Hello,

We sell toys through supermarkets and want a battery walking robot for children of five and up. It comes with two accessories for its hands, a spring blaster with a soft dart and a shield. We expect to sell 100,000 a year. The shelf price is about 25 euros, so the packed toy must leave the factory for 7 euros or less.

It should stand 280 mm tall to match the range, be no wider than 250 mm over the arms, and weigh no more than 700 g with cells and accessories. On a smooth table it walks forward at 40 mm/s or more without falling over. It also spins its upper body, as many turns in a row as the sound track asks for, each within 4 s. When it walks again, the upper body must face ahead. The eyes light up, and it speaks and plays music.

The child poses the arms by hand. They must hold any pose with an accessory of 35 g in each fist.

It runs on household cells, for at least two hours of walking and talking. The cell door must need a tool.

Children will hold the legs while it walks, and that must not break anything. A foot or fist must take a push of 15 N from any side. The toy must pass ISO 8124-1. Hands, head and dart tip must stay on under a pull of 70 N, and moving gaps must not trap a finger. The dart may leave with no more than 0.08 J.

White with bright green accents, please, in colours that don't rub off. Choose the processes and suppliers yourselves.

Kind regards,
Purchasing, toys

## Design

**Both feet on the table**

I start with the feet, because they decide the rest. For a stable 280 mm figure I want soles 62 mm wide with the legs 75 mm apart. If the robot lifted one foot, its weight would lie 37.5 − 31 = 6.5 mm outside the inner edge of the other sole, and it would tip. Shifting the weight first takes more actuators, and 7 euros doesn't buy them. So both feet stay on the table and shuffle. Each sole has two rollers, and a pawl lets the front one turn forward only. The legs swing in opposition, so one foot holds while the other rolls.

A stiff leg that swings 8 degrees would tilt its sole and lift one roller by 54.5 × sin 8° = 7.6 mm. Each foot therefore hangs on two parallel links, 95 mm long and 15 mm apart fore and aft, which keep it level. A crank of 1.75 mm radius works in a slot 12.5 mm below the hip and strokes the foot 26.6 mm. White thigh and boot shells cover the links.

**One motor for two actions**

Walking and spinning could have a motor each. The price says one, so its direction of turning chooses the action.

The motor could sit in the pelvis, near the cranks. But motor and gearbox stand about 50 mm high and the pelvis only 36.5 mm. The leads from the cells would also cross a waist that turns without end, and twist off. So motor, cells and board all stay above the waist, and only a steel shaft runs down through it. A pair of mitre gears turns the crankshaft.

In reverse, a pawl holds the cranks and the torso turns round the shaft. Forward, the reaction first turns the torso back, until a leaf on it butts on the single tooth of a snail-shaped ratchet. Then the robot faces ahead and the cranks start. This saves a position sensor. It works only if the torques stand in order:

- the leaf rides the snail at 0.015 N m
- the drive gives 0.08 to 0.09 N m
- the clutch slips at 0.11 N m
- the tooth gives way to a hand at 0.2 to 0.3 N m

At full speed the torso could jump its tooth, so the board pulses the motor to a mean of 1.5 V for each spin and for the first 4 s of each walk.

**Torque and speed**

A size 130 motor gives about 0.9 mN m at 8,000 rpm. Four spur stages make 4 × 3.4 × 3.2 × 3.2 = 139 to 1, so the cranks turn at 57 rpm. Two strokes a turn give 2 × 26.6 × 57 / 60 = 51 mm/s. The held roller can run back by one of its 12 teeth, 3.1 mm, before the pawl bites, and the crank pin's 0.2 mm of play in its slot costs the foot 0.2 × 95 / 12.5 = 1.5 mm. That can leave 2 × 22 × 57 / 60 = 42 mm/s.

The crank gets 0.0009 × 139.3 × 0.92⁵ = 0.083 N m. The held roller carries about a quarter of 6 N and slips at some 1.2 N, so walking asks the cranks for about 1.2 N × 26.6 mm = 0.03 N m at most, before friction.

At stall the motor gives about 4.5 mN m, which would be 0.45 N m at the shaft. Hence the clutch: six 45 degree teeth at 4.2 mm radius under a spring of about 16 N. At slip the last wheel's teeth carry 0.11 / 0.0096 = 11.5 N on a 4 mm face, about 16 MPa. Acetal and nylon gears alternate, and the three compound gears run on 2 mm steel pins. Outside the motor, all bearings are plain moulded bores or notches.

**A child's push on a foot**

A push of 15 N backward at the ankle has a lever of 95 mm about the hip, and the crank pin resists it at 10.75 mm when it stands highest, with 15 × 95 / 10.75 = 133 N. It bends the 4.6 mm pin to about 34 MPa, so the cranks are glass-filled nylon. The hip axle takes 118 N, some 12 mm outside its bearing. At 4 mm diameter that is 118 × 12 / 6.3 = 225 MPa. At 3 mm it would be 534 MPa, too much for plain C10C steel. The guide axle is 3 mm and sees 58 N when the toe is pressed down, about 260 MPa, so I have it quenched and tempered.

The links are acetal H sections, 9 by 6.4 mm. Sideways, 15 × 95 / 2 / 55 mm³ gives 13 MPa.

**Shells, colours and arms**

At 100,000 a year nearly all the plastic is injection moulded. Head, torso, pelvis and limbs are pairs of ABS half shells, 1.6 mm thick, closed with tapping screws. Half bearings lie in the seams, so shafts and arms are laid in and shut in. Grey, lime and dark areas are separate mouldings, since paint costs a process and rubs off. Cold-headed steel parts, coiled springs and stamped contacts suit the volume too. Links, rollers and fins are acetal or TPE, where they slide, grip or must give.

Each arm ends in a stub with a twelve-notch drum, and an acetal ring with two leaves presses into the notches. The blaster's weight lies ahead of the fist and to one side, up to about 115 mm from the shoulder. So an arm needs about 0.35 × 0.115 + 0.4 × 0.05 = 0.06 N m, and the detent is meant to slip at 0.16.

**Cells and wiring**

I expect 0.5 A from 4.5 V. Three AAA cells hold about 1 Ah, two hours at the very best. Three C cells would add some 130 g and could take the toy past 700 g. Three AA cells fit across the back, behind a door with a captive M2.5 screw in a brass insert.

The nape switch is rated at 0.5 A and the toy draws 1.4 A when the motor starts, so it only works the gate of a MOSFET on the board. The board sits behind the eyes with both lamps soldered on. Six leads pass the 9 mm hole in the neck, and none enters a limb. No two plugs on the board are alike.

**The blaster**

The dart pushes a plunger against a spring of 0.24 N/mm until the button's blade catches its neck. Over the 16 mm stroke the spring gives ½ × 0.24 × (20² − 4²) = 46 mJ. The TPE tip is moulded over the shaft and through an eye in it.

**Assembly and service**

The gearbox and each leg are built first. The rear of the pelvis lies on its back as a nest for cranks, guide axle and gearbox, and its front is screwed on. The legs are then pushed onto the axles, and M2.5 screws keep them there. The torso closes round gearbox and arms, and the head round the neck. The parent opens only the cell door.

**Check against the brief**

- Height: met, 279 mm for 280. Width over the arms: met, 219 mm of 250.
- Mass: I estimate 520 to 600 g, under 700 g. To be weighed.
- Walking: missed on part-used cells, by my figures. At 4.5 V I work out 42 mm/s against 40, but at 1.2 V a cell at most 42 × 3.6 / 4.5 = 34. The gear ratio must come down by at least a sixth, and the torques be worked out again. Speed, grip and balance on real tables are to be tested. For its first 4 s each walk runs at about a third of full speed; I must ask the buyer whether that will do.
- Spin: 3 s a turn at 20 rpm. That and the return to the tooth are to be tested.
- Lights and sound: the lamps and a 28 mm speaker are drawn. The voice chip, the MOSFETs and the motor's bridge aren't in the model yet and must be laid out on the board.
- Arms: missed. They hold only in steps of 30 degrees; between two notches an arm may slip into the next. In a notch it has more than twice the torque needed. The detent and the fists' grip are to be tested. To hold any pose, the drum must lose its notches and be gripped by friction, with well over 0.06 N m at every angle; the leaves must then be spring steel, as acetal would creep under the steady load, and their force has to be worked out.
- Two hours: about four on 2 Ah cells. To be tested.
- Door with a tool: met, by its cross-recess screw.
- Held legs: the clutch slips at 0.11 N m. Its wear is to be tested.
- 15 N push: links, crank pin and axles hold by the figures above: acetal yields at about 60 MPa, the filled nylon breaks at about 100, and the steels yield above 300 (hip) and 600 (guide). Shells, fists, the pawl that holds the cranks, the pelvis's walls and tongues at the hip axle, and the 1.8 mm wall behind the crank's slot in each drive link, which a push from behind loads, are to be tested.
- 70 N pull: the neck's ears see about 10 MPa and hold, as ABS yields at about 40. The head's floor, which hooks under them, and the hands are to be tested. The dart tip is the weak one. In an eye 4 mm long the TPE would see about 5 MPa, so the eye is 7 mm long, which brings that to 5 × 4 / 7 = 3 MPa. The tip is to be tested too.
- Fingers: missed at the back of the knee. The gap at its front stays under 1 mm. The back of the knee is open so that the thigh can swing, and must be probed, like the hips. It can't stay open: boot and thigh must both be reshaped to overlap there through the whole swing, as in front, and their clearance to the guide link has to be worked out.
- Dart energy: met, against 0.08 J: 0.046 J from the catch, and 0.051 J if the dart is let go from its end stop, 1 mm further in.
- ISO 8124-1 as a whole: to be tested, once the knees are closed.
- Colours: met, moulded in for the lime, grey and dark pieces.
- 7 euros: not costed, and suppliers not chosen; quotes for the packed toy must settle both before release. One motor, no sensor, plain bearings, moulded colours and pieces shared between left and right serve it.

Two more weak spots remain. The 0.6 mm seam at the waist must stay open, or the torso drags on the pelvis and won't turn home; I expect it to settle to about 0.3 mm, which is to be measured. In the rear of the pelvis, the wall between crank bearing and guide axle is only 1 mm thick at its edge; its stress under a push on the foot has to be worked out.

I haven't yet drawn the changes to knees, shoulders and gears into the model that follows. All three hold up its release: the first keeps a child from harm, and the others are plain demands of the brief.

design.py (build123d, millimetres) builds the pieces and their assembly, and ends with product, the parts list, where each made piece names the folder of its shop programs. Its other words: bodies: what moves as one, the first standing still; joins: how the copies of a body hold; joints: a tree, each at 0 in the pose drawn; after: joints that move first; holds_by: the pair that keeps a setting, or hand, or load; loops: pins that close a linkage; couples: gears, screws, belts and cables; followers: pushed along until they touch; rolls: how it runs on the floor; springs: their two ends; cables: drawn only; order: each copy with the way it comes from, and how far; show: about six seconds of the product at work; comes_out: pulls right out; along: threaded on before the wire is fixed; beside: lies by the product; bends: pressed aside as the other moves; carries: the load of its use; yearly: how many are made in a year; spec: the ratings, loads, sizes and flows of such a product; drives: what moves each axis; tools: tool points with their payload. Part 1 of 4:

FILE: design.py
"""Walking toy robot with a spring blaster and a shield. It faces -y; its left side is +x."""

import math
from bisect import bisect
from functools import cache
from itertools import accumulate
from typing import NamedTuple

from build123d import *


# ---------------------------------------------------------------- moulding
WALL = 1.6
DRAFT = 1.2
SEAM = 0.2  # gap between a shell and the piece that it holds
RIB = 1.2
COVE, ROOT = 0.8, 0.6  # radii of inside corners: between walls, and where ribs and bosses stand
LEAN = 3  # degrees, of the edges of an opening where the halves of a mould shut on each other
BLUNT, FEATHER = 0.3, 125  # radius of a feather edge, round which the face turns by more than so many degrees
SCREW_D, SCREW_L = 2.6, 8
SMALL_D, SMALL_L = 2.2, 6.5
PILOT, CLEAR, BOSS, CORE_L = 2.1, 2.8, 5.0, 18
HEAD_BORE, TUBE = 5.4, 7.8
SOCKET, HEAD_SEAT = 1.0, 2.6  # from the seam: a boss enters its tube so far, and the screw's head sits there
PEG = 3.0
PRESS = 0.03  # a bore is so much under its knurled shaft, whose crests sink in further
PLAY, RUNNING = 0.2, 0.12  # of a moulded bore on a moulded stud, and on steel
CLOSE, SNUG = 0.1, 0.04  # of the bores that set a mesh or the robot's stance, and of the seats of fixed axles
MACHINE_D, MACHINE_HEAD, TAP_DRILL = 2.5, (5, 2.1), 2.05  # M2.5 pan-head screws, ISO 7045
SUBTRACT, INTERSECT = Mode.SUBTRACT, Mode.INTERSECT
ON_FLOOR = Align.CENTER, Align.CENTER, Align.MIN


class Side(NamedTuple):
    """One side of a parting plane: u and v lie in the plane, and the mould opens along w."""

    u: Vector
    v: Vector
    w: Vector
    origin: Vector = Vector()

    def at(self, u, v, w=0.0):
        return self.origin + self.u * u + self.v * v + self.w * w


X, Y, Z = Vector(1, 0, 0), Vector(0, 1, 0), Vector(0, 0, 1)
FRONT, REAR = Side(X, Z, -Y), Side(X, Z, Y)
OUTER, INNER = Side(Y, Z, X), Side(Y, Z, -X)
UP, DOWN = Side(X, Y, Z), Side(X, Y, -Z)


def sin(angle):
    return math.sin(math.radians(angle))


def cos(angle):
    return math.cos(math.radians(angle))


def tan(angle):
    return math.tan(math.radians(angle))


def polar(radius, angle, about=(0, 0)):
    return about[0] + radius * cos(angle), about[1] + radius * sin(angle)


def flipped(points):
    return [(-p[0], *p[1:]) for p in reversed(points)]


def both(half):
    """An outline from its right half; corners are (u, v) or (u, v, radius)."""
    return [*half, *(p for p in flipped(half) if p[0])]


def pairs(*points):
    return [*points, *(p for p in flipped(points) if p[0])]


def oblong(u0, u1, v0, v1, r=0):
    return [(u0, v0, r), (u1, v0, r), (u1, v1, r), (u0, v1, r)]


def hexagon(flats, turn=0):
    return [polar(flats / 2 / cos(30), turn + 60 * k) for k in range(6)]


def inset(outline, by):
    """The outline, moved inward all round."""
    spots = [Vector(*p[:2]) for p in outline]
    hand = math.copysign(1, sum(a.cross(b).Z for a, b in zip(spots, spots[1:] + spots[:1])))
    out = []
    for k, p in enumerate(outline):
        a, b = (spots[k] - spots[k - 1]).normalized(), (spots[(k + 1) % len(spots)] - spots[k]).normalized()
        moved = spots[k] + Z.cross(a + b) * (hand * by / (1 + a.dot(b)))
        radius = p[2] if len(p) > 2 else 0
        out.append((moved.X, moved.Y, radius and max(radius - math.copysign(1, hand * a.cross(b).Z) * by, 0.2)))
    return out


def square(outline):
    """The outline without its radii."""
    return [p[:2] for p in outline]


def stroke(path, width):
    """The outline of a groove or rib along a path."""
    spots, left, right = [Vector(*p) for p in path], [], []
    ways = [(b - a).normalized() for a, b in zip(spots, spots[1:])]
    for p, a, b in zip(spots, ways[:1] + ways, ways + ways[-1:]):
        out = Z.cross(a + b) * (width / 2 / (1 + a.dot(b)))
        left.append(((p + out).X, (p + out).Y))
        right.append(((p - out).X, (p - out).Y))
    return right + left[::-1]


def contour(side, outline, w):
    spots, corners, edges = [side.at(*p[:2], w) for p in outline], [], []
    for k, p in enumerate(outline):
        a, b = (spots[k - 1] - spots[k]).normalized(), (spots[(k + 1) % len(spots)] - spots[k]).normalized()
        half, radius = math.acos(max(a.dot(b), -1)) / 2, p[2] if len(p) > 2 else 0
        leg, sag = radius / math.tan(half), radius / math.sin(half) - radius
        corners.append((spots[k] + a * leg, spots[k] + (a + b) * (sag / 2 / math.cos(half)), spots[k] + b * leg))
    for this, after in zip(corners, corners[1:] + corners[:1]):
        if (this[0] - this[2]).length > 1e-6:
            edges.append(Edge.make_three_point_arc(*this))
        if (this[2] - after[0]).length > 1e-6:
            edges.append(Edge.make_line(this[2], after[0]))
    return Wire(edges)


def block(side, outline, *levels):
    """An outline extruded through levels (w, inset) or (w, another outline): drafts, bevels and steps."""
    return Solid.make_loft([contour(side, how if isinstance(how, list) else inset(outline, how), w) for w, how in levels], ruled=True)


def pad(side, outline, start, end, draft=DRAFT):
    """An extrusion that has its size at start, and narrows by the draft toward end."""
    return block(side, outline, (start, 0), (end, abs(end - start) * tan(draft)))


def pin(side, at, *levels):
    """A round boss or hole through levels (w, diameter)."""
    return sleeve(side, at, levels, [(levels[0][0], 0), (levels[-1][0], 0)])


def post(side, at, d, start, end, draft=0.6):
    return pin(side, at, (start, d), (end, d - 2 * abs(end - start) * tan(draft)))


ROUND = (1, 0), (1, 0.175), (0.906, 0.523), (0.523, 0.906), (0, 1.047)  # poles of a quarter ellipse
SQUARE = (1, 0), (1, 0.45), (1, 1), (0.62, 1), (0, 1)  # and of a nearly square corner


def chords(rows):
    return [math.hypot(b[0] - a[0], max(abs(q - p) for p, q in zip(a[1:4], b[1:4]))) for a, b in zip(rows, rows[1:])]


def faired(rows, count):
    """Rows at even steps, on curves that pass through the given ones and never overshoot them."""
    steps = chords(rows)
    run = [0, *accumulate(steps)]
    rates = [[(q - p) / h for p, q in zip(a, b)] for a, b, h in zip(rows, rows[1:], steps)]
    slopes = [rates[0], *([2 * p * q / (p + q) if p * q > 0 else 0 for p, q in zip(a, b)] for a, b in zip(rates, rates[1:])), rates[-1]]
    out = []
    for i in range(count):
        s = i * run[-1] / (count - 1)
        k = min(bisect(run, s), len(steps)) - 1
        t, h = (s - run[k]) / steps[k], steps[k]
        out.append([(1 + 2 * t) * (1 - t) ** 2 * a + t * (1 - t) ** 2 * h * p + t * t * (3 - 2 * t) * b + t * t * (t - 1) * h * q for a, b, p, q in zip(rows[k], rows[k + 1], slopes[k], slopes[k + 1])])
    return out


def sunk(rows, wall, open_start):
    """The rows that lie one wall inside the given ones, or outside if the wall is negative."""
    places, reach, pick = [r[0] for r in rows], abs(wall), min if wall > 0 else max
    first, last = places[0] + (0 if open_start else wall if wall > 0 else 0.8 * wall), places[-1] - (wall if wall > 0 else 0.8 * wall)
    out = []
    for v in (first + (last - first) * (1 - cos(k * 1.5)) / 2 for k in range(121)):
        near = [(r, math.copysign(math.sqrt(max(wall**2 - (r[0] - v) ** 2, 0)), wall)) for r in rows[bisect(places, v - reach) : bisect(places, v + reach)]]
        own = rows[min(bisect(places, v), len(rows) - 1)]
        out.append([v, -pick(-r[1] - d for r, d in near), pick(r[2] - d for r, d in near), pick(r[3] - d for r, d in near), *own[4:]])
    return [[out[0][0] - 1, *out[0][1:]], *out] if open_start else out


@cache
def skin(side, rows, wall=0.0, open_start=False, count=15):
    """Half a sculpted body, lofted along v through rows (v, u0, u1, height, fullness): fullness 0 is an ellipse and 1 nearly square, and may be a pair for the two flanks.
    With a wall it is the room inside the shell, and with a negative one the face of a raised panel. Flanks and ends have their draft."""
    fine = faired([(*r[:4], *(r[4] if isinstance(r[4], tuple) else (r[4], r[4]))) for r in rows], 900)
    sections = []
    for v, u0, u1, high, *full in faired(sunk(fine, wall, open_start) if wall else fine, count):
        shear = tan(DRAFT) * (1 - 2 * (v - rows[0][0]) / (rows[-1][0] - rows[0][0]))
        quarters = [[(way * (a + f * (c - a)), high * (b + f * (d - b))) for (a, b), (c, d) in zip(ROUND, SQUARE)] for way, f in zip((-1, 1), full)]
        crest = (0, (quarters[0][-1][1] + quarters[1][-1][1]) / 2)
        poles = [side.at((u0 + u1) / 2 + a * ((u1 - u0) / 2 - w * tan(DRAFT)), v + w * shear, w) for a, w in (*quarters[0][:-1], crest, *quarters[1][-2::-1])]
        sections.append(Wire([Edge.make_bspline(poles, [0, 0, 0, *range(7), 6, 6, 6], 3), Edge.make_line(poles[-1], poles[0])]))
    faces = sorted(Solid.make_loft(sections).faces(), key=lambda f: (f.position_at(0.5, 0.5) - side.origin).dot(side.w))
    return Solid(Shell([Face(faces[0].outer_wire()), *faces[1:]]))


def centred(*rows):
    """Rows (v, half width, height, fullness) of a body that is symmetric about u = 0."""
    return tuple((v, -half, half, high, full) for v, half, high, full in rows)


def raised(side, rows, height, outlines, start=0.0, end=60.0):
    """Panels that stand proud of a sculpted face."""
    return [s for o in outlines for s in (skin(side, rows, -height) & pad(side, o, start, end, 0.7)).solids()]


def sunken(side, rows, depth, outlines, start=2.0, end=60.0):
    """What grooves and recesses take out of a sculpted face."""
    return [s for o in outlines for s in (pad(side, o, start, end, -0.6) - skin(side, rows, depth)).solids()]


def sleeve(side, at, outside, bore):
    """A hollow boss, through levels (w, diameter) of its outside and its bore."""
    spots = [side.at(at[0] + d / 2, at[1], w) for w, d in (*outside, *reversed(bore))]
    return Solid.revolve(Face(Wire.make_polygon(spots)), 360, Axis(side.at(*at[:2]), side.w))


def turned(side, at, angle):
    """The same side, with its origin at a place and its u turned by an angle."""
    return Side(side.u * cos(angle) + side.v * sin(angle), side.v * cos(angle) - side.u * sin(angle), side.w, side.at(*at))


def column(side, at, d, start, end):
    """A post that thickens toward the wall. A place (u, v, angle) is joined fully to the side wall that lies at this angle."""
    if len(at) == 2:
        return post(side, at, d, start, end, -0.55)
    return pad(turned(side, at[:2], at[2]), [(-d / 2, -d / 2, d / 2), (d + 3, -d / 2), (d + 3, d / 2), (-d / 2, d / 2, d / 2)], start, end, -0.55)


def boss(side, at, d, bore, start, end):
    """A boss with a cored hole, drafted from its free end at start."""
    return column(side, at, d, start, end) - post(side, at, bore, start, end, 0.55)


def screw_pairs(*places):
    return [*places, *((-u, v, *(180 - a for a in angle)) for u, v, *angle in reversed(places) if u)]


def bosses(side, places, start=0, end=40):
    return [boss(side, p, BOSS, PILOT, start, end) for p in places]


def core_stops(side, places):
    """They end the holes of the longest bosses, so that the mould's pins stay stiff."""
    return [post(side, p, BOSS - 1, CORE_L, 40) for p in places]


def spigots(side, places):
    """The ends of the bosses, which cross the seam and locate the other half."""
    return [sleeve(side, p, [(0, BOSS - 0.04), (0.3 - SOCKET, BOSS - 0.06), (-SOCKET, BOSS - 0.5)], [(0, PILOT), (0.3 - SOCKET, PILOT), (-SOCKET, PILOT + 0.4)]) for p in places]


def dowel(side, at, start=0, end=3):
    """A peg of one half that enters a boss of the other."""
    return pin(side, at, (start, PILOT - 0.06), (end - 0.4, PILOT - 0.16), (end, PILOT - 0.7))


def tubes(side, places, reach=40):
    return [column(side, p, TUBE, 0, reach) for p in places]


def counterbores(side, places, reach=45):
    return [pin(side, p, (0, BOSS + PLAY), (SOCKET, BOSS + PLAY), (SOCKET, CLEAR), (HEAD_SEAT, CLEAR), (HEAD_SEAT, HEAD_BORE), (reach, HEAD_BORE + 2 * reach * tan(0.6))) for p in places]


def half_round(side, u, levels):
    """Half a revolved hub or seat whose axis lies in the parting plane along v, through levels (v, diameter)."""
    spots = [side.at(u, levels[0][0]), *(side.at(u + d / 2, v) for v, d in levels), side.at(u, levels[-1][0])]
    return Solid.revolve(Face(Wire.make_polygon(spots)), 180, Axis(side.at(u, 0), side.u.cross(side.w)))


def half_disc(side, u, d, v0, v1):
    """Half a round flange about an axis along v; its flat faces have their draft."""
    return half_round(side, u, [(v0 - 1, d), (v1 + 1, d)]) & pad(side, oblong(u - d, u + d, v0, v1), 0, d, 0.7)


def rib(side, u0, u1, v0, v1, start=0, end=40):
    """A rib that has these sizes at its free edge, and thickens toward the wall."""
    return pad(side, oblong(u0, u1, v0, v1), start, end, -0.55)


def notch(side, outline, depth):
    """An opening in the seam that has this outline at its end, and leaning edges."""
    return pad(side, outline, depth, 0, -LEAN)


def corners(side, body, angle=55):
    """The outside edges of a body at which its face turns by more than this angle, but for those in the seam."""
    met, found = {}, []
    for face in body.faces():
        for edge in face.edges():
            normal = face.normal_at(edge @ 0.5)
            other = met.setdefault(edge, normal)
            if normal.cross(other).dot(edge % 0.5) > 0 and normal.get_angle(other) > angle and (edge @ 0.5 - side.origin).dot(side.w) > 0.01:
                found.append(edge)
    return found


def coved(side, room, *ribs, above=math.inf):
    """The pockets that ribs leave of a room, with their corners rounded: these are the inside corners of the shell. Above a height, blunt corners are rounded too."""
    with BuildPart() as pockets:
        add(room)
        if ribs:
            add(ribs, mode=SUBTRACT)
    edges = lambda pocket: dict.fromkeys(corners(side, pocket) + [edge for edge in corners(side, pocket, 30) if (edge @ 0.5).Z > above])
    return [pocket.fillet(ROOT if ribs else COVE, list(edges(pocket))) for pocket in pockets.solids()]


def handed(outline, hand):
    return outline if hand > 0 else flipped(outline)


def mirrored(piece):
    with BuildPart() as other_hand:
        add(piece)
        mirror(about=Plane.YZ, mode=Mode.REPLACE)
    return one(other_hand)


def crosswise(side):
    """The same side, with u and v changed over."""
    return Side(side.v, side.u, side.w, side.origin)


def one(builder):
    (solid,) = builder.part.solids()
    return solid


# ---------------------------------------------------------------- head
CHIN_Z, BROW_Z = 203.5, 244
HEAD_WIDTHS = (CHIN_Z, 17.5), (206, 21.8), (210, 26.6), (217, 31.6), (226, 35), (238, 36.5), (246, 36), (256, 32.7), (263, 28.3), (269, 21.5), (273, 14), (275.3, 6)
HEAD_DEPTHS = {FRONT: (21, 26, 30, 33.5, 35.5, 36.5, 36, 32.5, 28, 21, 14, 6), REAR: (15, 20, 25, 31, 35, 36.5, 36, 32.5, 28, 21, 14, 6)}
HEAD_FULLNESS = 0.35, 0.3, 0.25, 0.2, 0.1, 0.05, 0, 0, 0, 0, 0, 0
HEAD_ROWS = {side: centred(*((*place, depth, full) for place, depth, full in zip(HEAD_WIDTHS, depths, HEAD_FULLNESS))) for side, depths in HEAD_DEPTHS.items()}
CREST_ROWS = centred((236, 13, 39, 0.85), (246, 13, 38.7, 0.85), (256, 13, 35.7, 0.85), (264, 13, 31, 0.85), (271, 12.5, 24, 0.85), (276, 10.3, 15, 0.8), (278.7, 7.3, 6, 0.75))
CREST = both([(7.7, 245.2), (8.3, 268), (11, 274.5), (11, 284)])
HELMET_BAND = [(5, 247.8), (15.3, 247.8), (17, 244.6), (18.5, 244.6), (20, 276), (5, 280)]
EAR = [(31.3, 244.3), (36.3, 244.3), (42.8, 238, 2), (43, 227, 6), (41.3, 219, 2), (32.5, 210, 2), (26.5, 208.7)]
EAR_FACE = [(31.6, 243.8), (35.6, 243.6), (38.3, 237, 2), (38.3, 227, 6), (36.8, 220, 2), (31.5, 212.3, 2), (27, 210.3)]
EAR_DEPTH, EAR_BEVEL = 21, 10
EAR_MOUTH = [(26, 242), (34.5, 242), (33.5, 222), (29.3, 211.8), (22, 211.8)], [(27, 241.5), (33.8, 241.5), (33, 222), (31.5, 219.5), (24, 219.5)]  # opens the ear's room to the head's
WINDOW = both([(0, 224.3, 120), (27.3, 226, 1), (30.2, BROW_Z), (16, BROW_Z), (14.5, 246.8), (9.8, 246.8), (8.5, BROW_Z + 0.5)])
FACE_PLATE = both([(17, 207.6, 14), (23.6, 212, 3), (27.6, 227)])
HEAD_SCREWS = screw_pairs((0, 268.5), (37.2, 226.5, 0))
FIN = [(34.8, 277.5, 0.5), (32.3, 258), (35.1, 251), (36.6, 245), (38.7, 242.8), (40.7, 242.8), (40, 272, 0.5)]
FIN_ROOT = [(36.8, 247), (36.8, 241.3), (32.5, 241.3), (32.5, 231.6, 2), (40.2, 231.6, 2), (40.2, 247)]
FIN_PEG = 36.3, 235.4, 0  # passes through a fin's root, from the front of the head into the rear
FIN_HALF, FIN_ROOT_HALF = 2.3, 1.6
FIN_SLOT = oblong(36.7, 40.3, 238.4, 246)
NECK_HALF, NECK_FRONT, NECK_TOP = 15, 13, 209
NECK_EAR = oblong(13, 17.6, 205.5, 207.1)
NECK_EAR_DEPTH, CHIN_RIB = {FRONT: 7, REAR: 5}, 9
SPEAKER_Z, SPEAKER_Y = 238, 28
SOUND_HOLES = pairs((3.4, 248.2), (3.2, 242.5), (2.6, 238), (9.2, 242), (0, 232.5), (0, 228), (5.8, 230.5), (9.8, 236))
SOUND_D = 2.4
NAPE_GROOVES = [(15, 232), (25, 229)], [(13, 226.5), (22.5, 223.5)], [(11, 221), (19.5, 218)]
GROOVE, GROOVE_DEPTH = 1.1, 0.45

VISOR_WALL, MASK_WALL = 1.4, 1.3
VISOR_FACE = WALL + 0.08
MASK_FACE = VISOR_FACE + VISOR_WALL + 0.08
LENS_FACE = MASK_FACE + MASK_WALL + 0.08
VISOR = both([(5, 214.5, 2), (7, 222), (36, 223.5), (36, 248.5), (7, 248.5), (5, 256.5, 2)])
VISOR_FOOT = 15  # depth at which visor and mask end
VISOR_BOUNDS = oblong(-45, 45, VISOR[0][1] - 5, 280)  # their moulds' cores end here
MASK_SCREWS = (0, 219), (0, 252)
MASK_Y = 25.2  # depth of the ends of the mask's bosses
EYE_X, EYE_Z = 14, 235
EYE_DOTS = [(EYE_X + 2.4 * k, top - 1.9 * max(abs(k), 0.5)) for top, reach in ((239, 3), (235.8, 2)) for k in range(-reach, reach + 1)]
EYE_DOT_D, EYE_STUD_D = 1.6, 1.2
LENS, LENS_WALL, LENS_FOOT = oblong(-26, 26, 229.6, 240.2), 1.2, 20.5
BOARD_L, BOARD_W, BOARD_T, BOARD_CORNER = 42, 24, 1.6, 2
BOARD_Y = 16  # depth of the board's front face
BOARD_HOLES, BOARD_HOLE_D = ((0, 8), (0, -8)), 2.4


def ear(side, hand, wall):
    base, face = (inset(handed(o, hand), wall) for o in (EAR, EAR_FACE))
    return block(side, base, (0, 0), (EAR_BEVEL - wall / 3, 0.2), (EAR_DEPTH - wall, face))


@cache
def crest(side, wall):
    if side == FRONT:
        return crest(REAR, wall).mirror(Plane.XZ)
    ridge = skin(side, CREST_ROWS, wall) & pad(side, inset(CREST, wall), 0, 45, 0.7)
    return coved(side, ridge)[0] if wall == WALL else ridge


def ear_mouths(side, wall):
    return [block(side, None, *((w, inset(handed(o, hand), wall - WALL)) for w, o in zip((0, EAR_DEPTH - 2 - wall), EAR_MOUTH))) for hand in (1, -1)]


@cache
def head_form(side, wall=0.0):
    with BuildPart() as form:
        add(skin(side, HEAD_ROWS[side], wall))
        add([ear(side, hand, wall) for hand in (1, -1)])
        add(crest(side, wall))
        if wall:
            add(ear_mouths(side, wall))
    return one(form)


def head_notches(side, grow=0.0):
    """Openings in the seam for the neck and the fins."""
    half = NECK_HALF + SEAM + grow
    if side == FRONT:
        half -= NECK_FRONT * tan(DRAFT)
        neck = notch(side, oblong(-half, half, CHIN_Z - 2, CHIN_Z + 4), NECK_FRONT + SEAM + grow)
    else:
        neck = pad(side, oblong(-half, half, CHIN_Z - 2, NECK_TOP + SEAM + grow), 0, 28, 0.6)
    return [neck, *(pad(side, inset(handed(FIN_SLOT, hand), -grow), 0, FIN_ROOT_HALF + 0.1 + grow) for hand in (1, -1))]


def helmet(side):
    with BuildPart() as outside:
        add(head_form(side))
        add(raised(side, HEAD_ROWS[side], 0.8, [HELMET_BAND, flipped(HELMET_BAND)]))
    return outside


@cache
def make_head_front():
    with BuildPart() as room:
        add(head_form(FRONT, WALL))
        add(bosses(FRONT, HEAD_SCREWS) + bosses(FRONT, MASK_SCREWS, MASK_Y), mode=SUBTRACT)
        add(core_stops(FRONT, HEAD_SCREWS[:1]), mode=SUBTRACT)
        add([column(FRONT, p, 3.4, FIN_ROOT_HALF + SNUG, 40) for p in screw_pairs(FIN_PEG)], mode=SUBTRACT)
        add([rib(FRONT, u, u + RIB, CHIN_Z, CHIN_Z + CHIN_RIB) for u in (NECK_EAR[1][0] + 0.4, -NECK_EAR[1][0] - 0.4 - RIB)], mode=SUBTRACT)  # stiffen the floor under the neck's ears
    with BuildPart() as head:
        add(helmet(FRONT))
        add(raised(FRONT, HEAD_ROWS[FRONT], 0.8, [FACE_PLATE], 5))
        add(room, mode=SUBTRACT)
        add([pad(FRONT, WINDOW, VISOR_FOOT + 0.5, 45, -0.6), *head_notches(FRONT)], mode=SUBTRACT)
        fillet([edge for edge in corners(FRONT, head.part, FEATHER) if edge.length > 10], BLUNT)  # the window's sides
        add(spigots(FRONT, HEAD_SCREWS) + [dowel(REAR, p, -FIN_ROOT_HALF - SNUG, FIN_ROOT_HALF + 2) for p in screw_pairs(FIN_PEG)])
    return one(head)


@cache
def make_head_rear():
    seat = sleeve(REAR, (0, SPEAKER_Z), [(SPEAKER_Y - 2, SPEAKER_D + 2.6), (42, SPEAKER_D + 3)], [(SPEAKER_Y - 2, SPEAKER_D + 0.4), (SPEAKER_Y, SPEAKER_D + 0.2), (SPEAKER_Y, SPEAKER_D - 3), (42, SPEAKER_D - 3.3)])
    with BuildPart() as room:
        add(skin(REAR, HEAD_ROWS[REAR], WALL))
        add(seat, mode=SUBTRACT)
        fillet([edge for edge in corners(REAR, room.part, 40) if (edge @ 0.5).Y > SPEAKER_Y + 1], ROOT)  # the roots of the speaker's seat
        add(crest(REAR, WALL) - seat)
        add([ear(REAR, hand, WALL) for hand in (1, -1)])
        add(ear_mouths(REAR, WALL))
        add([*tubes(REAR, HEAD_SCREWS), *bosses(REAR, screw_pairs(FIN_PEG), FIN_ROOT_HALF + SNUG)], mode=SUBTRACT)
        add([rib(REAR, u, u + RIB, CHIN_Z, CHIN_Z + CHIN_RIB, NECK_EAR_DEPTH[REAR] + SEAM, 30) for u in (NECK_HALF + 0.9, -NECK_HALF - 0.9 - RIB)], mode=SUBTRACT)  # stops behind the neck's ears
    with BuildPart() as head:
        add(helmet(REAR))
        add(sunken(REAR, HEAD_ROWS[REAR], GROOVE_DEPTH, [handed(stroke(g, GROOVE), hand) for g in NAPE_GROOVES for hand in (1, -1)], 15, 40), mode=SUBTRACT)
        add(room, mode=SUBTRACT)
        add(head_notches(REAR) + counterbores(REAR, HEAD_SCREWS) + [post(REAR, p, SOUND_D, 30, 42, -0.6) for p in SOUND_HOLES], mode=SUBTRACT)
    return one(head)


def lining(face, wall, outline=VISOR, foot=VISOR_FOOT):
    """A curved plate that lies so far under the face of the head."""
    return (skin(FRONT, HEAD_ROWS[FRONT], face) & pad(FRONT, outline, foot, 40, 0.6)) - skin(FRONT, HEAD_ROWS[FRONT], face + wall)


@cache
def make_visor():
    with BuildPart() as visor:
        add(lining(VISOR_FACE, VISOR_WALL))
        add([post(FRONT, p, BOSS + 0.3, MASK_Y, 40, -0.6) for p in MASK_SCREWS], mode=SUBTRACT)
    return one(visor)


def mask_cups(grow=0.0):
    return [post(FRONT, p, BOSS + SEAM + grow, MASK_Y - grow / 2, 40, -0.6) for p in MASK_SCREWS]


@cache
def make_eye_mask():
    with BuildPart() as posts:
        add([post(FRONT, p, TUBE, MASK_Y - WALL, 40, -0.6) for p in MASK_SCREWS])
        add([post(FRONT, (u, EYE_Z - v), BOSS - 0.6, BOARD_Y, 40, -0.55) for u, v in BOARD_HOLES])
        add(skin(FRONT, HEAD_ROWS[FRONT], MASK_FACE + MASK_WALL / 2), mode=INTERSECT)
    with BuildPart() as mask:
        add(lining(MASK_FACE, MASK_WALL))
        add(posts)
        add(mask_cups(), mode=SUBTRACT)
        add([post(FRONT, p, CLEAR, MASK_Y - 3, MASK_Y + 1, 0) for p in MASK_SCREWS], mode=SUBTRACT)
        add([post(FRONT, (u, EYE_Z - v), 1.8, BOARD_Y, BOARD_Y + 12) for u, v in BOARD_HOLES], mode=SUBTRACT)
        add([post(FRONT, p, EYE_DOT_D, 18, 36, 0) for p in pairs(*EYE_DOTS)], mode=SUBTRACT)
    return one(mask)


@cache
def make_eye_lens():
    """Its studs stand in the mask's holes, with room for the scatter of both mouldings, and lead the lamps' light to the visor."""
    with BuildPart() as studs:
        add([post(FRONT, p, EYE_STUD_D, 18, 36, 0) for p in pairs(*EYE_DOTS)])
        add(lining(MASK_FACE, MASK_WALL + LENS_WALL / 2), mode=INTERSECT)
    with BuildPart() as lens:
        add(lining(LENS_FACE, LENS_WALL, LENS, LENS_FOOT))
        add(studs)
    return one(lens)


@cache
def make_fin():
    with BuildPart() as fin:
        for side in FRONT, REAR:
            add(block(side, FIN, (0, 0), (FIN_HALF, 0.6)))
            add(pad(side, FIN_ROOT, 0, FIN_ROOT_HALF))
            add(post(side, FIN_PEG, PILOT, 0, FIN_ROOT_HALF, -DRAFT), mode=SUBTRACT)
    return one(fin)


# ---------------------------------------------------------------- torso
WAIST_Z, SHOULDER_Z = 130, 184
BELLY_ROWS = {
    FRONT: centred((WAIST_Z + 0.1, 26, 22, 0.65), (135, 28, 24, 0.65), (141, 30.2, 25.7, 0.65), (150, 32, 27, 0.5), (164, 32, 27, 0.4)),
    REAR: centred((WAIST_Z + 0.1, 26, 21, 0.65), (135, 28, 22, 0.65), (141, 30.2, 22, 0.65), (150, 32, 22, 0.5), (164, 32, 22, 0.4)),
}
CHEST_WIDTHS = (139, 27), (143, 33.8), (150, 40.2), (157, 42.5), (162, 44), (171, 50.2), (180, 50.7), (192, 50.7), (199, 50.2), (204.5, 45)
CHEST_DEPTHS = {FRONT: (24, 28, 30, 30.5, 31, 31.5, 31.5, 28.5, 23, 13), REAR: (20, 24, 26, 26.5, 27, 27.5, 27.5, 26, 22, 13)}
CHEST_ROWS = {side: centred(*((*place, depth, 0.5) for place, depth in zip(CHEST_WIDTHS, depths))) for side, depths in CHEST_DEPTHS.items()}
SHOULDER_LINE = [(58, 204), (15, 198.3)]
RIB_CAGE = {FRONT: both([(10, 156.8), (18.5, 153.5), (33.5, 135), (58, 135), *SHOULDER_LINE]), REAR: both([(58, 135), *SHOULDER_LINE])}
PEC_ROWS = centred((160.5, 39, 27, 0.6), (165, 43.3, 31.3, 0.65), (171.5, 48.3, 34.5, 0.7), (178, 49, 33.8, 0.7), (186, 49, 31, 0.7), (192, 49, 27.3, 0.7), (199, 48, 19, 0.7))
PEC = [(14.3, 173), (25.5, 158), (55, 158), (55, 200), (17.7, 183.7)]
YOKE = both([(11.3, 167.3), (16.5, 184.8), (47.8, 198.3), (44.5, 201.2), (18.2, 197.6), (10.6, 189.5), (7, 179.2)])
YOKE_HIGH = 2.8
YOKE_PEGS = pairs((0, 173.5), (24, 193))
THROAT = both([(5.8, 180.3), (8.8, 190)])
BELLY_ARC = both([(0, 143.3, 17), (9.5, 146, 15), (16.3, 152.6), (9, 155.3), (5.5, 152.3, 6)])
BELLY_PEGS = pairs((7.5, 149.5))
BELLY_GROOVE = [(20, 148), (10.5, 139.5), (10.5, 133.5)]
FLANK_KNOB, FLANK_KNOB_D = (41.2, 151.3), 6
CHEST_VENTS = [(22, 163), (21, 156.5)], [(25, 162), (24, 155)]
COLLAR = both([(18.3, 195), (16.2, CHIN_Z - SEAM)])
NECK = oblong(-NECK_HALF, NECK_HALF, 194, NECK_TOP, 2)
NAPE_Y = 32
WIRE_HOLE = 9
TORSO_BOUNDS = oblong(-51.9, 51.9, WAIST_Z - 0.9, NECK_TOP + 0.9)  # the cores of the half bores end here
TORSO_SCREWS = screw_pairs((42.7, 197.3, 70), (21, 136, -65))
WAIST_D, WAIST_FLANGE_D = 20, 25
STUB_D, STUB_TIP_D, STUB_HEXAGON, STUB_FLANGE = 13, 9, 9.3, (43.2, 47.6)
STUB_FLANGE_D, GUSSET_R = 16, 8.4  # gussets beside the flange stiffen the side wall
GUSSETS = (STUB_FLANGE[0], SHOULDER_Z - GUSSET_R - RIB), (45.4, SHOULDER_Z + GUSSET_R)
DRUM_X, DRUM_R, DRUM_NOTCHES, NOTCH_SLOPE = (36, 42.7), (6.4, 6.85), 12, 40  # its gate's stub stands clear of the flange
SHOULDER_RIB, SHOULDER_RIB_Z = (34.3, 35.7), {FRONT: (168, NECK_TOP), REAR: (168, 192)}
DETENT_X, DETENT_W, DETENT_HALF, DETENT_LEAF, DETENT_TAB, DETENT_PRELOAD = 36.5, 6, 15.5, 1.4, 3, 0.35  # an arm slips at 0.16 N m
MOTOR_RIB_X = 3
CRADLE_X, CRADLE_FOOT = 26.9, 144.6  # inner face of the ribs that hold the gearbox; the front pair runs down into the belly's wall

BACK_Y, DOOR_T = 34, 1.6
PACK = both([(17.5, 133.5, 2), (40.3, 151.5, 4), (40.3, 201.6, 2), (15, 198.8)])
PACK_FACE = both([(14, 135, 2), (39.3, 152.3, 4), (39.4, 200.8, 2), (15, 198.3)])
DOOR_HALF, DOOR_Z = 37.5, (151, 197)
DOOR_SCREW, DOOR_LUG = (0, 142), 7
DOOR_SCREW_L, DOOR_WAIST = 10, (1.9, 5.6)  # a captive screw: its waist floats in the door's tapped hole
INSERT_D, INSERT_L, INSERT_Y = 3.5, 4, 25.8  # the brass insert that it screws into
INSERT_MOUTH_Y = INSERT_Y - INSERT_L - 0.4  # the inner end of its boss, where the heated insert is led in
DOOR_CUP_D, DOOR_CUP_Y = 8, 30.2  # sinks the screw's head
DOOR = [(-DOOR_HALF, DOOR_Z[0], 4), (-DOOR_LUG, DOOR_Z[0]), (-DOOR_LUG, 137.5, 4), (DOOR_LUG, 137.5, 4), (DOOR_LUG, DOOR_Z[0]), (DOOR_HALF, DOOR_Z[0], 4), (DOOR_HALF, DOOR_Z[1], 1), (-DOOR_HALF, DOOR_Z[1], 1)]
NAIL_GAP = 0.35  # the door's lug ends so much short, for a fingernail and the gate's stub
DOOR_TAB, DOOR_POCKET = oblong(32.3, 36.8, 194, 198.4), oblong(32.1, 37, 192.5, 198.6)
DOOR_LINES = [(-34, 186), (-18, 186), (-11, 169), (11, 169), (18, 186), (34, 186)], [(-32, 161), (32, 161)], [(-32, 156.5), (32, 156.5)], [(0, 173), (0, 194)]
DOOR_RIBS = [(20.5, 181), (32, 181)], [(18.5, 176.5), (32, 176.5)], [(16.5, 172), (32, 172)], [(14.5, 166.5), (32, 166.5)]
CELL_D, CELL_L, CELL_PITCH, CELL_Z = 14.3, 50.3, 14.6, 174  # AA, IEC R6
CELL_ROWS = [CELL_Z + k * CELL_PITCH for k in (-1, 0, 1)]
WELL_FLOOR, WELL_HALF, WELL_HIGH = 17.3, 27.3, 22.1
CELL_Y = WELL_FLOOR + CELL_D / 2
SLOT_BACK, SLOT_W = 29.5, 1.0
CONTACT_T, CONTACT_W, CONTACT_L, CONTACT_TAB = 0.46, 10, 14.9, (3, 5)
TAB_SHANK, TAB_BEND = WALL - 0.1, 0.3  # a contact's tab passes the well's floor, and is bent over behind it
BUTTON_D, BUTTON_H = 2.2, 1  # embossed in the contacts: it meets a cell's plus, or centres a spring
CONTACT_BAYS = (1, (0,)), (1, (1, 2)), (-1, (0, 1)), (-1, (2,))  # end of the well, and the rows that a contact spans
SWITCH_Z, SWITCH_Y, SWITCH_EAR = 203.3, 24.5, 7.5
SWITCH_SCREWS = pairs((SWITCH_EAR, SWITCH_Z))
SWITCH_WINDOW = oblong(-4, 4, SWITCH_Z - 2.2, SWITCH_Z + 2.2, 0.5)


def pec(hand, wall):
    return skin(FRONT, PEC_ROWS, wall, count=11) & pad(FRONT, inset(handed(PEC, hand), wall), 4, 40, 0.7)


def well(wall):
    """The battery well, grown by the wall round it."""
    half = SLOT_BACK + 0.3 + wall if wall else WELL_HALF
    if not wall:
        room = pad(REAR, oblong(-half, half, CELL_Z - WELL_HIGH, CELL_Z + WELL_HIGH), WELL_FLOOR, 40, -0.55)
        return room.fillet(COVE, room.edges().filter_by(Axis.X).group_by(Axis.Y)[0])
    (u0, v0, _), (u1, _, _), *top = oblong(-half, half, CELL_Z - WELL_HIGH - wall, CELL_Z + WELL_HIGH + 2.2 * (wall == WALL) + wall)
    return pad(REAR, [(u0, v0, COVE + wall), (u1, v0, COVE + wall), *top], WELL_FLOOR - wall, 40, -0.55)


def chest(side, wall):
    return skin(side, CHEST_ROWS[side], wall) & pad(side, inset(RIB_CAGE[side], wall), 0, 40, 0.7)


def belly(side, wall):
    return skin(side, BELLY_ROWS[side], wall, count=9)


def neck(side, wall, outline=NECK):
    return pad(side, inset(outline, wall), 0, (NECK_FRONT if side == FRONT else NAPE_Y) - wall)


def pack(wall, outline=PACK, face=PACK_FACE):
    return block(REAR, inset(outline, wall), (0, 0), (24 - wall, 0.3), (BACK_Y - wall - DOOR_T * bool(wall), inset(face, wall)))


@cache
def torso_form(side, wall=0.0):
    with BuildPart() as form:
        add(chest(side, wall))
        add(belly(side, wall))
        add(neck(side, wall))
        if side == FRONT:
            add([pec(hand, wall) for hand in (1, -1)])
        else:
            add(pack(wall))
            if wall:
                add(well(wall), mode=SUBTRACT)
    return one(form)


def torso_outside(side):
    with BuildPart() as outside:
        add(torso_form(side))
        add(pad(side, COLLAR, 0, NECK_FRONT + 2 if side == FRONT else 20))
        add([pad(side, handed(NECK_EAR, hand), 0, NECK_EAR_DEPTH[side]) for hand in (1, -1)])
        add([pin(side, p, (0, FLANK_KNOB_D), (2.5, FLANK_KNOB_D - 0.3), (4, FLANK_KNOB_D - 2.6)) for p in pairs(FLANK_KNOB)])
    return outside


def spanning(hand, a, b):
    return sorted((hand * a, hand * b))


def torso_webs(side, foot=CRADLE_FOOT):
    """Bearing ribs of the shoulders, and the cradle of the gearbox."""
    places = (SHOULDER_RIB, SHOULDER_RIB_Z[side]), ((CRADLE_X, CRADLE_X + RIB), (foot if side == FRONT else TUB_TOP - 4.5, LID_TOP + 4))
    return [rib(side, *spanning(hand, *xs), *zs) for xs, zs in places for hand in (1, -1)]


def ring_holder(side, hand):
    return rib(side, *spanning(hand, SHOULDER_RIB[1] - 0.7, DETENT_X + DETENT_W + 1.3), SHOULDER_Z - 2.9, SHOULDER_Z + 2.9, DETENT_HALF + SEAM)


def ring_pocket(side, hand):
    return pad(side, oblong(*spanning(hand, DETENT_X - 0.1, DETENT_X + DETENT_W + 0.1), SHOULDER_Z - DETENT_TAB / 2 - 0.05, SHOULDER_Z + DETENT_TAB / 2 + 0.05), DETENT_HALF, 41, 0.55)


def torso_ribs(side):
    """Holders of the detent rings and the motor, and the thrust faces of the arms' flanges."""
    with BuildPart() as ribs:
        for hand in 1, -1:
            add(ring_holder(side, hand))
            add(ring_pocket(side, hand), mode=SUBTRACT)
            add(rib(side, *spanning(hand, STUB_FLANGE[1] + 0.3, 52), SHOULDER_Z - GUSSET_R - 0.5, SHOULDER_Z + GUSSET_R + 0.9))
        if side == FRONT:
            for x in MOTOR_AT[0] - MOTOR_RIB_X, MOTOR_AT[0] + MOTOR_RIB_X:  # on each side of the motor's shaft
                add(rib(side, x - RIB / 2, x + RIB / 2, LID_TOP + MOTOR_BODY + MOTOR_TAIL[1] + SEAM, NECK_TOP, -MOTOR_AT[1] - 1.5))
    return ribs


def torso_room(side):
    webs = torso_webs(side)
    gussets = [rib(side, *spanning(hand, x, 52), z, z + RIB) for x, z in GUSSETS[: 1 + (side == FRONT)] for hand in (1, -1)]
    with BuildPart() as room:
        add(coved(side, belly(side, WALL)))
        add(coved(side, neck(side, WALL, square(NECK))))
        if side == FRONT:
            add(webs, mode=SUBTRACT)
            add(coved(side, chest(side, WALL), *torso_webs(side, WAIST_Z), *gussets, above=COLLAR[0][1]))
            add([twin for pocket in coved(side, pec(1, WALL), *webs, *gussets[:2]) for twin in (pocket, pocket.mirror(Plane.YZ))])
            add(gussets[2:], mode=SUBTRACT)
        else:
            holders = [ring_holder(side, hand) for hand in (1, -1)]
            add([*webs, well(WALL)], mode=SUBTRACT)
            add(coved(side, chest(side, WALL), well(WALL), *webs, *gussets, *holders))
            add(coved(side, pack(WALL, square(PACK), square(PACK_FACE)), well(WALL), *webs, *holders))
            add([ring_pocket(side, hand) & chest(side, WALL) for hand in (1, -1)])
        add(torso_ribs(side).solids(), mode=SUBTRACT)
        add([block(side, oblong(*spanning(hand, CRADLE_X - 2, CRADLE_X + 3), TUB_TOP - WALL - 0.05, LID_TOP + 0.05), (0, -0.13), (LUG_HALF + 0.1, 0)) for hand in (1, -1)])  # slots for the gearbox's lugs
    return room


def torso_bores(side, grow=0.0):
    """Half bores in the seam for the waist, the shoulders and the wires."""
    with BuildPart() as bores:
        add(half_round(side, 0, [(WAIST_Z - 1, WAIST_D + 0.25 + grow), (WAIST_Z + 2.5, WAIST_D + 0.25 + grow)]))
        add(half_round(side, 0, [(NECK_TOP - 3, WIRE_HOLE + grow), (NECK_TOP + 1, WIRE_HOLE + grow)]))
        for hand in 1, -1:
            add(half_round(crosswise(side), SHOULDER_Z, [(hand * x, d + PLAY + grow) for x, d in ((32, STUB_TIP_D), (40, STUB_TIP_D), (46, STUB_D), (52, STUB_D))]))
    return bores.solids()


@cache
def make_torso_front():
    with BuildPart() as room:
        add(torso_room(FRONT))
        add(bosses(FRONT, TORSO_SCREWS), mode=SUBTRACT)
    with BuildPart() as torso:
        add(torso_outside(FRONT))
        add(raised(FRONT, CHEST_ROWS[FRONT], 1.2, [THROAT], 20, 40))
        add(sunken(FRONT, BELLY_ROWS[FRONT], GROOVE_DEPTH, [handed(stroke(BELLY_GROOVE, GROOVE), hand) for hand in (1, -1)], 15, 35), mode=SUBTRACT)
        add(sunken(FRONT, CHEST_ROWS[FRONT], GROOVE_DEPTH, [handed(stroke(v, GROOVE), hand) for v in CHEST_VENTS for hand in (1, -1)], 20, 35), mode=SUBTRACT)
        add(room, mode=SUBTRACT)
        add([*torso_bores(FRONT), *(post(FRONT, p, PEG + 0.1, 20, 40, 0) for p in YOKE_PEGS + BELLY_PEGS)], mode=SUBTRACT)
        add(spigots(FRONT, TORSO_SCREWS))
    return one(torso)


def contact_slots():
    with BuildPart() as slots:
        for end, rows in CONTACT_BAYS:
            low, high = CELL_ROWS[rows[0]], CELL_ROWS[rows[-1]]
            span = lambda a, b: sorted((end * a, end * b))
            add(pad(REAR, oblong(*span(SLOT_BACK - SLOT_W, SLOT_BACK), low - CONTACT_W / 2, high + CONTACT_W / 2), WELL_FLOOR, 36, -0.5))
            add(pad(REAR, oblong(*span(WELL_HALF - 1, SLOT_BACK - 0.5), low - CONTACT_W / 2 + 1.2, high + CONTACT_W / 2 - 1.2), WELL_FLOOR, 36, -0.5))
            add(pad(REAR, oblong(*span(SLOT_BACK - SLOT_W, SLOT_BACK), (low + high - CONTACT_TAB[0]) / 2 - SEAM, (low + high + CONTACT_TAB[0]) / 2 + SEAM), WELL_FLOOR, WELL_FLOOR - WALL, 0))
    return slots


def insert_seat():
    """The insert is set from inside the torso, so that the door screw draws it against a shoulder. The funnel over it takes the screw's thread, once it is undone."""
    funnel = (DOOR_CUP_Y, INSERT_D + 0.8), (INSERT_Y + WALL, CLEAR), (INSERT_Y, CLEAR)
    return pin(REAR, DOOR_SCREW, *funnel, (INSERT_Y, INSERT_D), (INSERT_Y - INSERT_L, INSERT_D), (INSERT_MOUTH_Y, INSERT_D + 0.4))


def door_pockets(grow=0.0):
    return [pad(REAR, inset(handed(DOOR_POCKET, hand), -grow), 28, BACK_Y - DOOR_T, 0.6) for hand in (1, -1)]


@cache
def make_torso_rear():
    with BuildPart() as room:
        add(torso_room(REAR))
        door_boss = column(REAR, DOOR_SCREW, 2 * INSERT_D, INSERT_MOUTH_Y, 40), column(REAR, (*DOOR_SCREW, -90), DOOR_CUP_D + 3.4, DOOR_CUP_Y - WALL, 40)
        add([*tubes(REAR, TORSO_SCREWS), *door_boss, *(post(REAR, p, 4.4, SWITCH_Y, 34, -0.55) for p in SWITCH_SCREWS)], mode=SUBTRACT)
    with BuildPart() as cells:
        add(well(0))
        add([pad(REAR, oblong(-20, 20, z - 0.6, z + 0.6), WELL_FLOOR, WELL_FLOOR + 3) for z in (CELL_Z - CELL_PITCH / 2, CELL_Z + CELL_PITCH / 2)], mode=SUBTRACT)
        add(contact_slots())
        add(pad(REAR, inset(DOOR, -SEAM), BACK_Y - DOOR_T, 36, -1))
        add([post(REAR, DOOR_SCREW, DOOR_CUP_D + 0.6, DOOR_CUP_Y, BACK_Y, -1), insert_seat()])
    with BuildPart() as torso:
        add(torso_outside(REAR))
        add(room, mode=SUBTRACT)
        add(cells, mode=SUBTRACT)
        switch_holes = pad(REAR, SWITCH_WINDOW, NAPE_Y - 2, NAPE_Y + 1, 0), *(post(REAR, p, 1.8, SWITCH_Y, SWITCH_Y + SMALL_L + 0.05) for p in SWITCH_SCREWS)
        add([*torso_bores(REAR), *counterbores(REAR, TORSO_SCREWS), *door_pockets(), *switch_holes], mode=SUBTRACT)
    return one(torso)


def trim(rows, outline, high, edge, pegs, foot):
    """A plate that lies on a sculpted face of the torso, with pegs through the wall."""
    with BuildPart() as studs:
        add([post(FRONT, p, PEG, 10, 40, 0) for p in pegs])
        add(skin(FRONT, rows, -high / 2), mode=INTERSECT)
        add(skin(FRONT, rows, WALL - 0.1), mode=SUBTRACT)
    with BuildPart() as plate:
        add(skin(FRONT, rows, -high) & pad(FRONT, outline, foot, 40, 0.7))
        add(skin(FRONT, rows, -0.06), mode=SUBTRACT)
        fillet(max(plate.faces(), key=lambda f: -f.normal_at().Y * f.area).edges(), edge)
        add(studs)
    return one(plate)

@cache
def make_yoke():
    with BuildPart() as yoke:
        add(trim(CHEST_ROWS[FRONT], YOKE, YOKE_HIGH, 1.2, YOKE_PEGS, 6))
        fillet(corners(FRONT, yoke.part, FEATHER), BLUNT)  # its upper edges, on the slope of the shoulders
    return one(yoke)


@cache
def make_belly_arc():
    return trim(BELLY_ROWS[FRONT], BELLY_ARC, 2.2, 1.2, BELLY_PEGS, 20)


@cache
def door_moulding():
    seat = BACK_Y - DOOR_T
    with BuildPart() as door:
        add(pad(REAR, [(u, v + NAIL_GAP * (v < DOOR_Z[0]), *r) for u, v, *r in DOOR], seat, BACK_Y))
        add([pad(REAR, stroke(line, 1.4), BACK_Y, BACK_Y + 0.4, 20) for line in (*DOOR_LINES, *DOOR_RIBS, *map(flipped, DOOR_RIBS))])
        add([block(REAR, handed(DOOR_TAB, hand), (seat, 0), (seat - 0.9, 0.02), (seat - 1.3, 0.4)) for hand in (1, -1)])
        add([pad(REAR, oblong(-20, 20, z - 0.6, z + 0.6), seat, CELL_Y + CELL_D / 2 + 0.3) for z in CELL_ROWS])  # keep the cells down
        add(post(REAR, DOOR_SCREW, DOOR_CUP_D, seat, DOOR_CUP_Y, 1))
        add(pin(REAR, DOOR_SCREW, (DOOR_CUP_Y + WALL, HEAD_BORE), (BACK_Y, HEAD_BORE + 0.1)), mode=SUBTRACT)
    return one(door)


@cache
def make_door():
    with BuildPart() as door:
        add(door_moulding())
        add(post(REAR, DOOR_SCREW, MACHINE_D, DOOR_CUP_Y, BACK_Y, 0), mode=SUBTRACT)  # tapped M2.5, so that the screw can't fall out
    return one(door)


def contact_outline(cells):
    """The flat of a contact: the cells' row runs along x, and the tab points to -y."""
    half, foot = CONTACT_W / 2 + (cells - 1) * CELL_PITCH / 2, -CELL_D / 2
    tab = [(-CONTACT_TAB[0] / 2, foot, 0.4), (-CONTACT_TAB[0] / 2, foot - CONTACT_TAB[1], 1), (CONTACT_TAB[0] / 2, foot - CONTACT_TAB[1], 1), (CONTACT_TAB[0] / 2, foot, 0.4)]
    return [(-half, foot, 1), *tab, (half, foot, 1), (half, foot + CONTACT_L, 1), (-half, foot + CONTACT_L, 1)]


def contact_buttons(cells):
    return [((k - (cells - 1) / 2) * CELL_PITCH, 0) for k in range(cells)]


def contact_blank(cells):
    with BuildPart() as plate:
        add(pad(UP, contact_outline(cells), 0, CONTACT_T, 0))
        for lift, mode in (CONTACT_T, Mode.ADD), (0, SUBTRACT):
            with Locations(*[(*p, lift) for p in contact_buttons(cells)]):
                Cone(BUTTON_D / 2 + BUTTON_H, BUTTON_D / 2, BUTTON_H, align=ON_FLOOR, mode=mode)
    return one(plate)


def contact(cells):
    """As fitted, with its tab bent over."""
    knee, leg = -CELL_D / 2 - TAB_SHANK, CONTACT_TAB[1] - TAB_SHANK - (TAB_BEND + CONTACT_T / 2) * math.pi / 2
    with BuildPart() as plate:
        add(contact_blank(cells))
        split(bisect_by=Plane.XZ.offset(-knee), keep=Keep.BOTTOM)
        revolve(plate.faces().sort_by(Axis.Y)[0], Axis((0, knee, -TAB_BEND), X), 90)
        extrude(plate.faces().sort_by(Axis.Z)[0], leg)
        fillet(plate.edges().filter_by(Axis.Y).group_by(Axis.Z)[0], 1)
    return one(plate)


def make_single_contact():
    return contact(1)


def make_bridge_contact():
    return contact(2)


@cache
def make_detent_ring():
    """Two opposed leaves, whose noses press into the notches of the detent drum."""
    inner, nose, wide = DRUM_R[1] + 0.1, DRUM_R[0] - DETENT_PRELOAD, DETENT_HALF - DETENT_LEAF
    foot = (inner - nose) / tan(NOTCH_SLOPE)
    window = both([(0, -nose, 0.25), (foot, -inner), (wide, -inner, 1), (wide, inner, 1), (foot, inner), (0, nose, 0.25)])
    with BuildPart() as ring:
        for side in OUTER, INNER:
            add(pad(side, oblong(-DETENT_HALF, DETENT_HALF, -inner - DETENT_LEAF, inner + DETENT_LEAF, 2.4), 0, DETENT_W / 2, 0.5))
            add(pad(side, oblong(-DETENT_HALF - 1.8, DETENT_HALF + 1.8, -DETENT_TAB / 2, DETENT_TAB / 2, 0.5), 0, DETENT_W / 2, 0.5))
            add(pad(side, window, 0, DETENT_W / 2, -0.5), mode=SUBTRACT)
    return one(ring)


# ---------------------------------------------------------------- arms: the left one, hanging from z = 0
ARM_POSE = -30
POD_ROWS = tuple((*r, (0.9, 0.2)) for r in ((-18, 55, 65, 5.5), (-15.5, 52.5, 70, 10.5), (-10, 51.6, 75, 15.5), (-3, 51.5, 77.5, 18), (4, 51.5, 78.3, 18.5), (12, 51.5, 75.5, 16.5), (18, 52.5, 71.5, 13), (23, 56, 67.5, 8.5), (26, 59.5, 65, 4)))
GUARD_ROWS = tuple((*r, (0.85, 0.2)) for r in ((-14, 50, 74, 14), (-3, 50, 79.6, 19.6), (4, 50, 80.6, 20.4), (12, 50, 78.6, 19), (20, 50, 75.3, 16), (27, 51, 71.5, 12), (32, 54, 68, 8.3), (35.3, 57, 65, 5), (36.6, 59, 62.8, 2.2)))
GUARD = [(66.5, -8.5), (86, -7), (86, 42), (57.3, 42), (59.3, 29), (61.5, 22, 8), (66, 12, 12), (67.7, 2, 12)]
ELBOW_AT, ELBOW_ANGLE = (74.7, -28), 24
BICEPS_D, BICEPS_L = 20.5, 24
ELBOW_NECK, ELBOW_FLANGE = (6.5, 6), (8.5, 7.5)  # half width and depth
POD_RIB_Z = (STUB_D + RIB) / 2 - WALL + 0.05
POD_RIBS = [(50, POD_RIB_Z), (84, POD_RIB_Z)], [(50, -POD_RIB_Z), (59, -POD_RIB_Z), (67, -6.9), (84, -5.6)]  # they carry the stub's walls on across the pod
UPPER_ARM_SCREWS = (62.5, 8), polar(7.5, 90 + ELBOW_ANGLE, ELBOW_AT)
FOREARM_ROWS = tuple((*r, 0.25) for r in ((-92, 73, 98, 13), (-87, 68, 103.5, 17.5), (-80, 66, 107.3, 20.5), (-66, 64.7, 108.6, 22), (-55, 64, 107.2, 21.5), (-46, 63.3, 104.6, 20), (-39, 63.3, 100.6, 18), (-32, 64.6, 95.5, 15.5), (-24, 66, 89.3, 12.5), (-17, 68, 84, 10)))
GAUNTLET = [(55, -65), (118, -91), (118, ELBOW_AT[1] + 43 * tan(ELBOW_ANGLE)), (55, ELBOW_AT[1] - 20 * tan(ELBOW_ANGLE))]
GAUNTLET_PLATE = [(96.5, -46), (114, -42), (114, -83), (99.5, -79)]
GAUNTLET_PAD = [(58, -38.5), (67.5, -37.5), (68.5, -45), (58, -46.5)]
GAUNTLET_GROOVE = [(72, -38), (74, -52), (73.5, -66)]
GRIP_D, GRIP_AT = 12, (77.2, -87.5)  # a fist holds an accessory's tapered peg where it has this diameter
GRIP_GAP = GRIP_D / 2 - 0.05
FIST = [(68.5, -62), (68.5, GRIP_AT[1] + GRIP_GAP), (GRIP_AT[0] + GRIP_GAP, GRIP_AT[1] + GRIP_GAP, 5), (GRIP_AT[0] + GRIP_GAP, GRIP_AT[1] - GRIP_GAP, 5), (74.8, GRIP_AT[1] - GRIP_GAP, 1.5), (74.8, -101.3, 2.5), (92, -101.3, 7), (99, -92, 5), (99.5, -62)]  # of one piece with the gauntlet
FIST_DEPTH, FINGER = 14, 7  # the fingers part by a step, and not by a groove
THUMB = [(66, -64), (63.6, -80, 3), (64.6, -90.5, 2), (GRIP_AT[0] - GRIP_GAP, -90.5, 2), (GRIP_AT[0] - GRIP_GAP, -80), (77, -80), (77, -64)]
THUMB_DEPTH = {FRONT: 12.5, REAR: 4}
KNUCKLES = ((91, -92.5), 9), ((69.5, -77), 8)
FOREARM_SCREWS = (87, -50), (91, -87)


def elbow(side):
    return turned(side, ELBOW_AT, ELBOW_ANGLE)


@cache
def upper_arm_bodies(side, wall):
    """The shoulder's pod, its guard, and the biceps."""
    guard = skin(side, GUARD_ROWS, wall, count=11) & pad(side, inset(GUARD, wall), 0, 25, 0.7)
    return skin(side, POD_ROWS, wall, count=13), guard, half_disc(elbow(side), 0, BICEPS_D - 2 * wall, SEAM + wall, BICEPS_L)


@cache
def upper_arm_form(side, wall=0.0):
    with BuildPart() as form:
        for body in upper_arm_bodies(side, wall):
            add(body)
    return one(form)


def upper_arm_ends(side, wall):
    """The hollows of the shoulder's stub and the elbow's neck."""
    levels = (SHOULDER_RIB[0] - 1 + wall, STUB_TIP_D - 2 * wall - 1), (SHOULDER_RIB[0] - 0.5 + wall, STUB_TIP_D - 2 * wall), (43.4 + wall, STUB_TIP_D - 2 * wall), (44.4 + wall, STUB_D - 2 * wall), (58, STUB_D - 2 * wall)
    return half_round(crosswise(side), 0, levels), pad(elbow(side), oblong(wall - ELBOW_NECK[0], ELBOW_NECK[0] - wall, -3.6 + wall, 4), 0, ELBOW_NECK[1] - wall)


@cache
def upper_arm_room(side):
    """It is the same in both halves."""
    if side == FRONT:
        return upper_arm_room(REAR).mirror(Plane.XZ)
    pod, guard, biceps = upper_arm_bodies(REAR, WALL)
    ribs = [pad(REAR, stroke(path, RIB), 0, 22, -0.55) for path in POD_RIBS]
    with BuildPart() as room:
        add(coved(REAR, biceps))
        add(ribs, mode=SUBTRACT)
        add(coved(REAR, pod, *ribs))
        add(coved(REAR, guard, *ribs))
        add(upper_arm_ends(REAR, WALL))
    return room.part


def stub(side):
    """Half of the shoulder's pivot: a tip, a hexagon for the detent drum, a flange and a neck."""
    corner = STUB_HEXAGON / 2 / cos(30)
    with BuildPart() as pivot:
        add(half_round(crosswise(side), 0, [(SHOULDER_RIB[0] - 1.1, STUB_TIP_D - 3), (SHOULDER_RIB[0] - 0.6, STUB_TIP_D), (STUB_FLANGE[0] + 1, STUB_TIP_D), (STUB_FLANGE[0] + 2, STUB_D), (55, STUB_D)]))
        add(block(side, None, *((w, oblong(DRUM_X[0] + 0.1 + w * tan(1), STUB_FLANGE[0] + 1, -half, half)) for w, half in ((0, corner), (STUB_HEXAGON / 2, corner / 2)))))
        add(half_disc(crosswise(side), 0, STUB_FLANGE_D, *STUB_FLANGE))
    return pivot


@cache
def make_detent_drum():
    """It holds the halves of the stub together, and gives the arm a click every 30 degrees."""
    long = DRUM_X[1] - DRUM_X[0]
    (root, land), pitch = DRUM_R, 360 / DRUM_NOTCHES
    half = math.degrees((land - root) / tan(NOTCH_SLOPE) / land)
    rim = [polar(r, k * pitch + a) for k in range(DRUM_NOTCHES) for r, a in ((land, -half), (root, 0), (land, half), (land, pitch / 2))]
    seat = [(v, u) for u, v in hexagon(STUB_HEXAGON + 0.1)]
    with BuildPart() as drum:
        for side in OUTER, INNER:
            add(block(side, rim, (0, 0), (long / 2 - 0.4, 0.03), (long / 2, 0.3)))
            add(block(side, seat, (0, 0), (long / 2 - 0.3, -0.03), (long / 2, -0.25)), mode=SUBTRACT)
    return one(drum)


@cache
def upper_arm_outside(side):
    if side == FRONT:
        return upper_arm_outside(REAR).mirror(Plane.XZ)
    with BuildPart() as outside:
        add(upper_arm_form(side))
        add(stub(side))
        add(pad(elbow(side), oblong(-ELBOW_NECK[0], ELBOW_NECK[0], -3, 3), 0, ELBOW_NECK[1], LEAN))
        add(pad(elbow(side), oblong(-ELBOW_FLANGE[0], ELBOW_FLANGE[0], -3.6, -WALL - SEAM), 0, ELBOW_FLANGE[1]))
    return outside.part


def front_half(outside, inside, side, screws):
    """A half shell with the bosses that the screws bite."""
    with BuildPart() as room:
        add(inside)
        add(bosses(side, screws), mode=SUBTRACT)
    with BuildPart() as half:
        add(outside)
        add(room, mode=SUBTRACT)
        add(spigots(side, screws))
    return one(half)


def screwed_half(outside, inside, side, screws):
    """A half shell with the counterbores that the screws' heads sit in."""
    with BuildPart() as room:
        add(inside)
        add(tubes(side, screws), mode=SUBTRACT)
    with BuildPart() as half:
        add(outside)
        add(room, mode=SUBTRACT)
        add(counterbores(side, screws), mode=SUBTRACT)
    return one(half)


@cache
def make_left_arm_front():
    return front_half(upper_arm_outside(FRONT), upper_arm_room(FRONT), FRONT, UPPER_ARM_SCREWS)
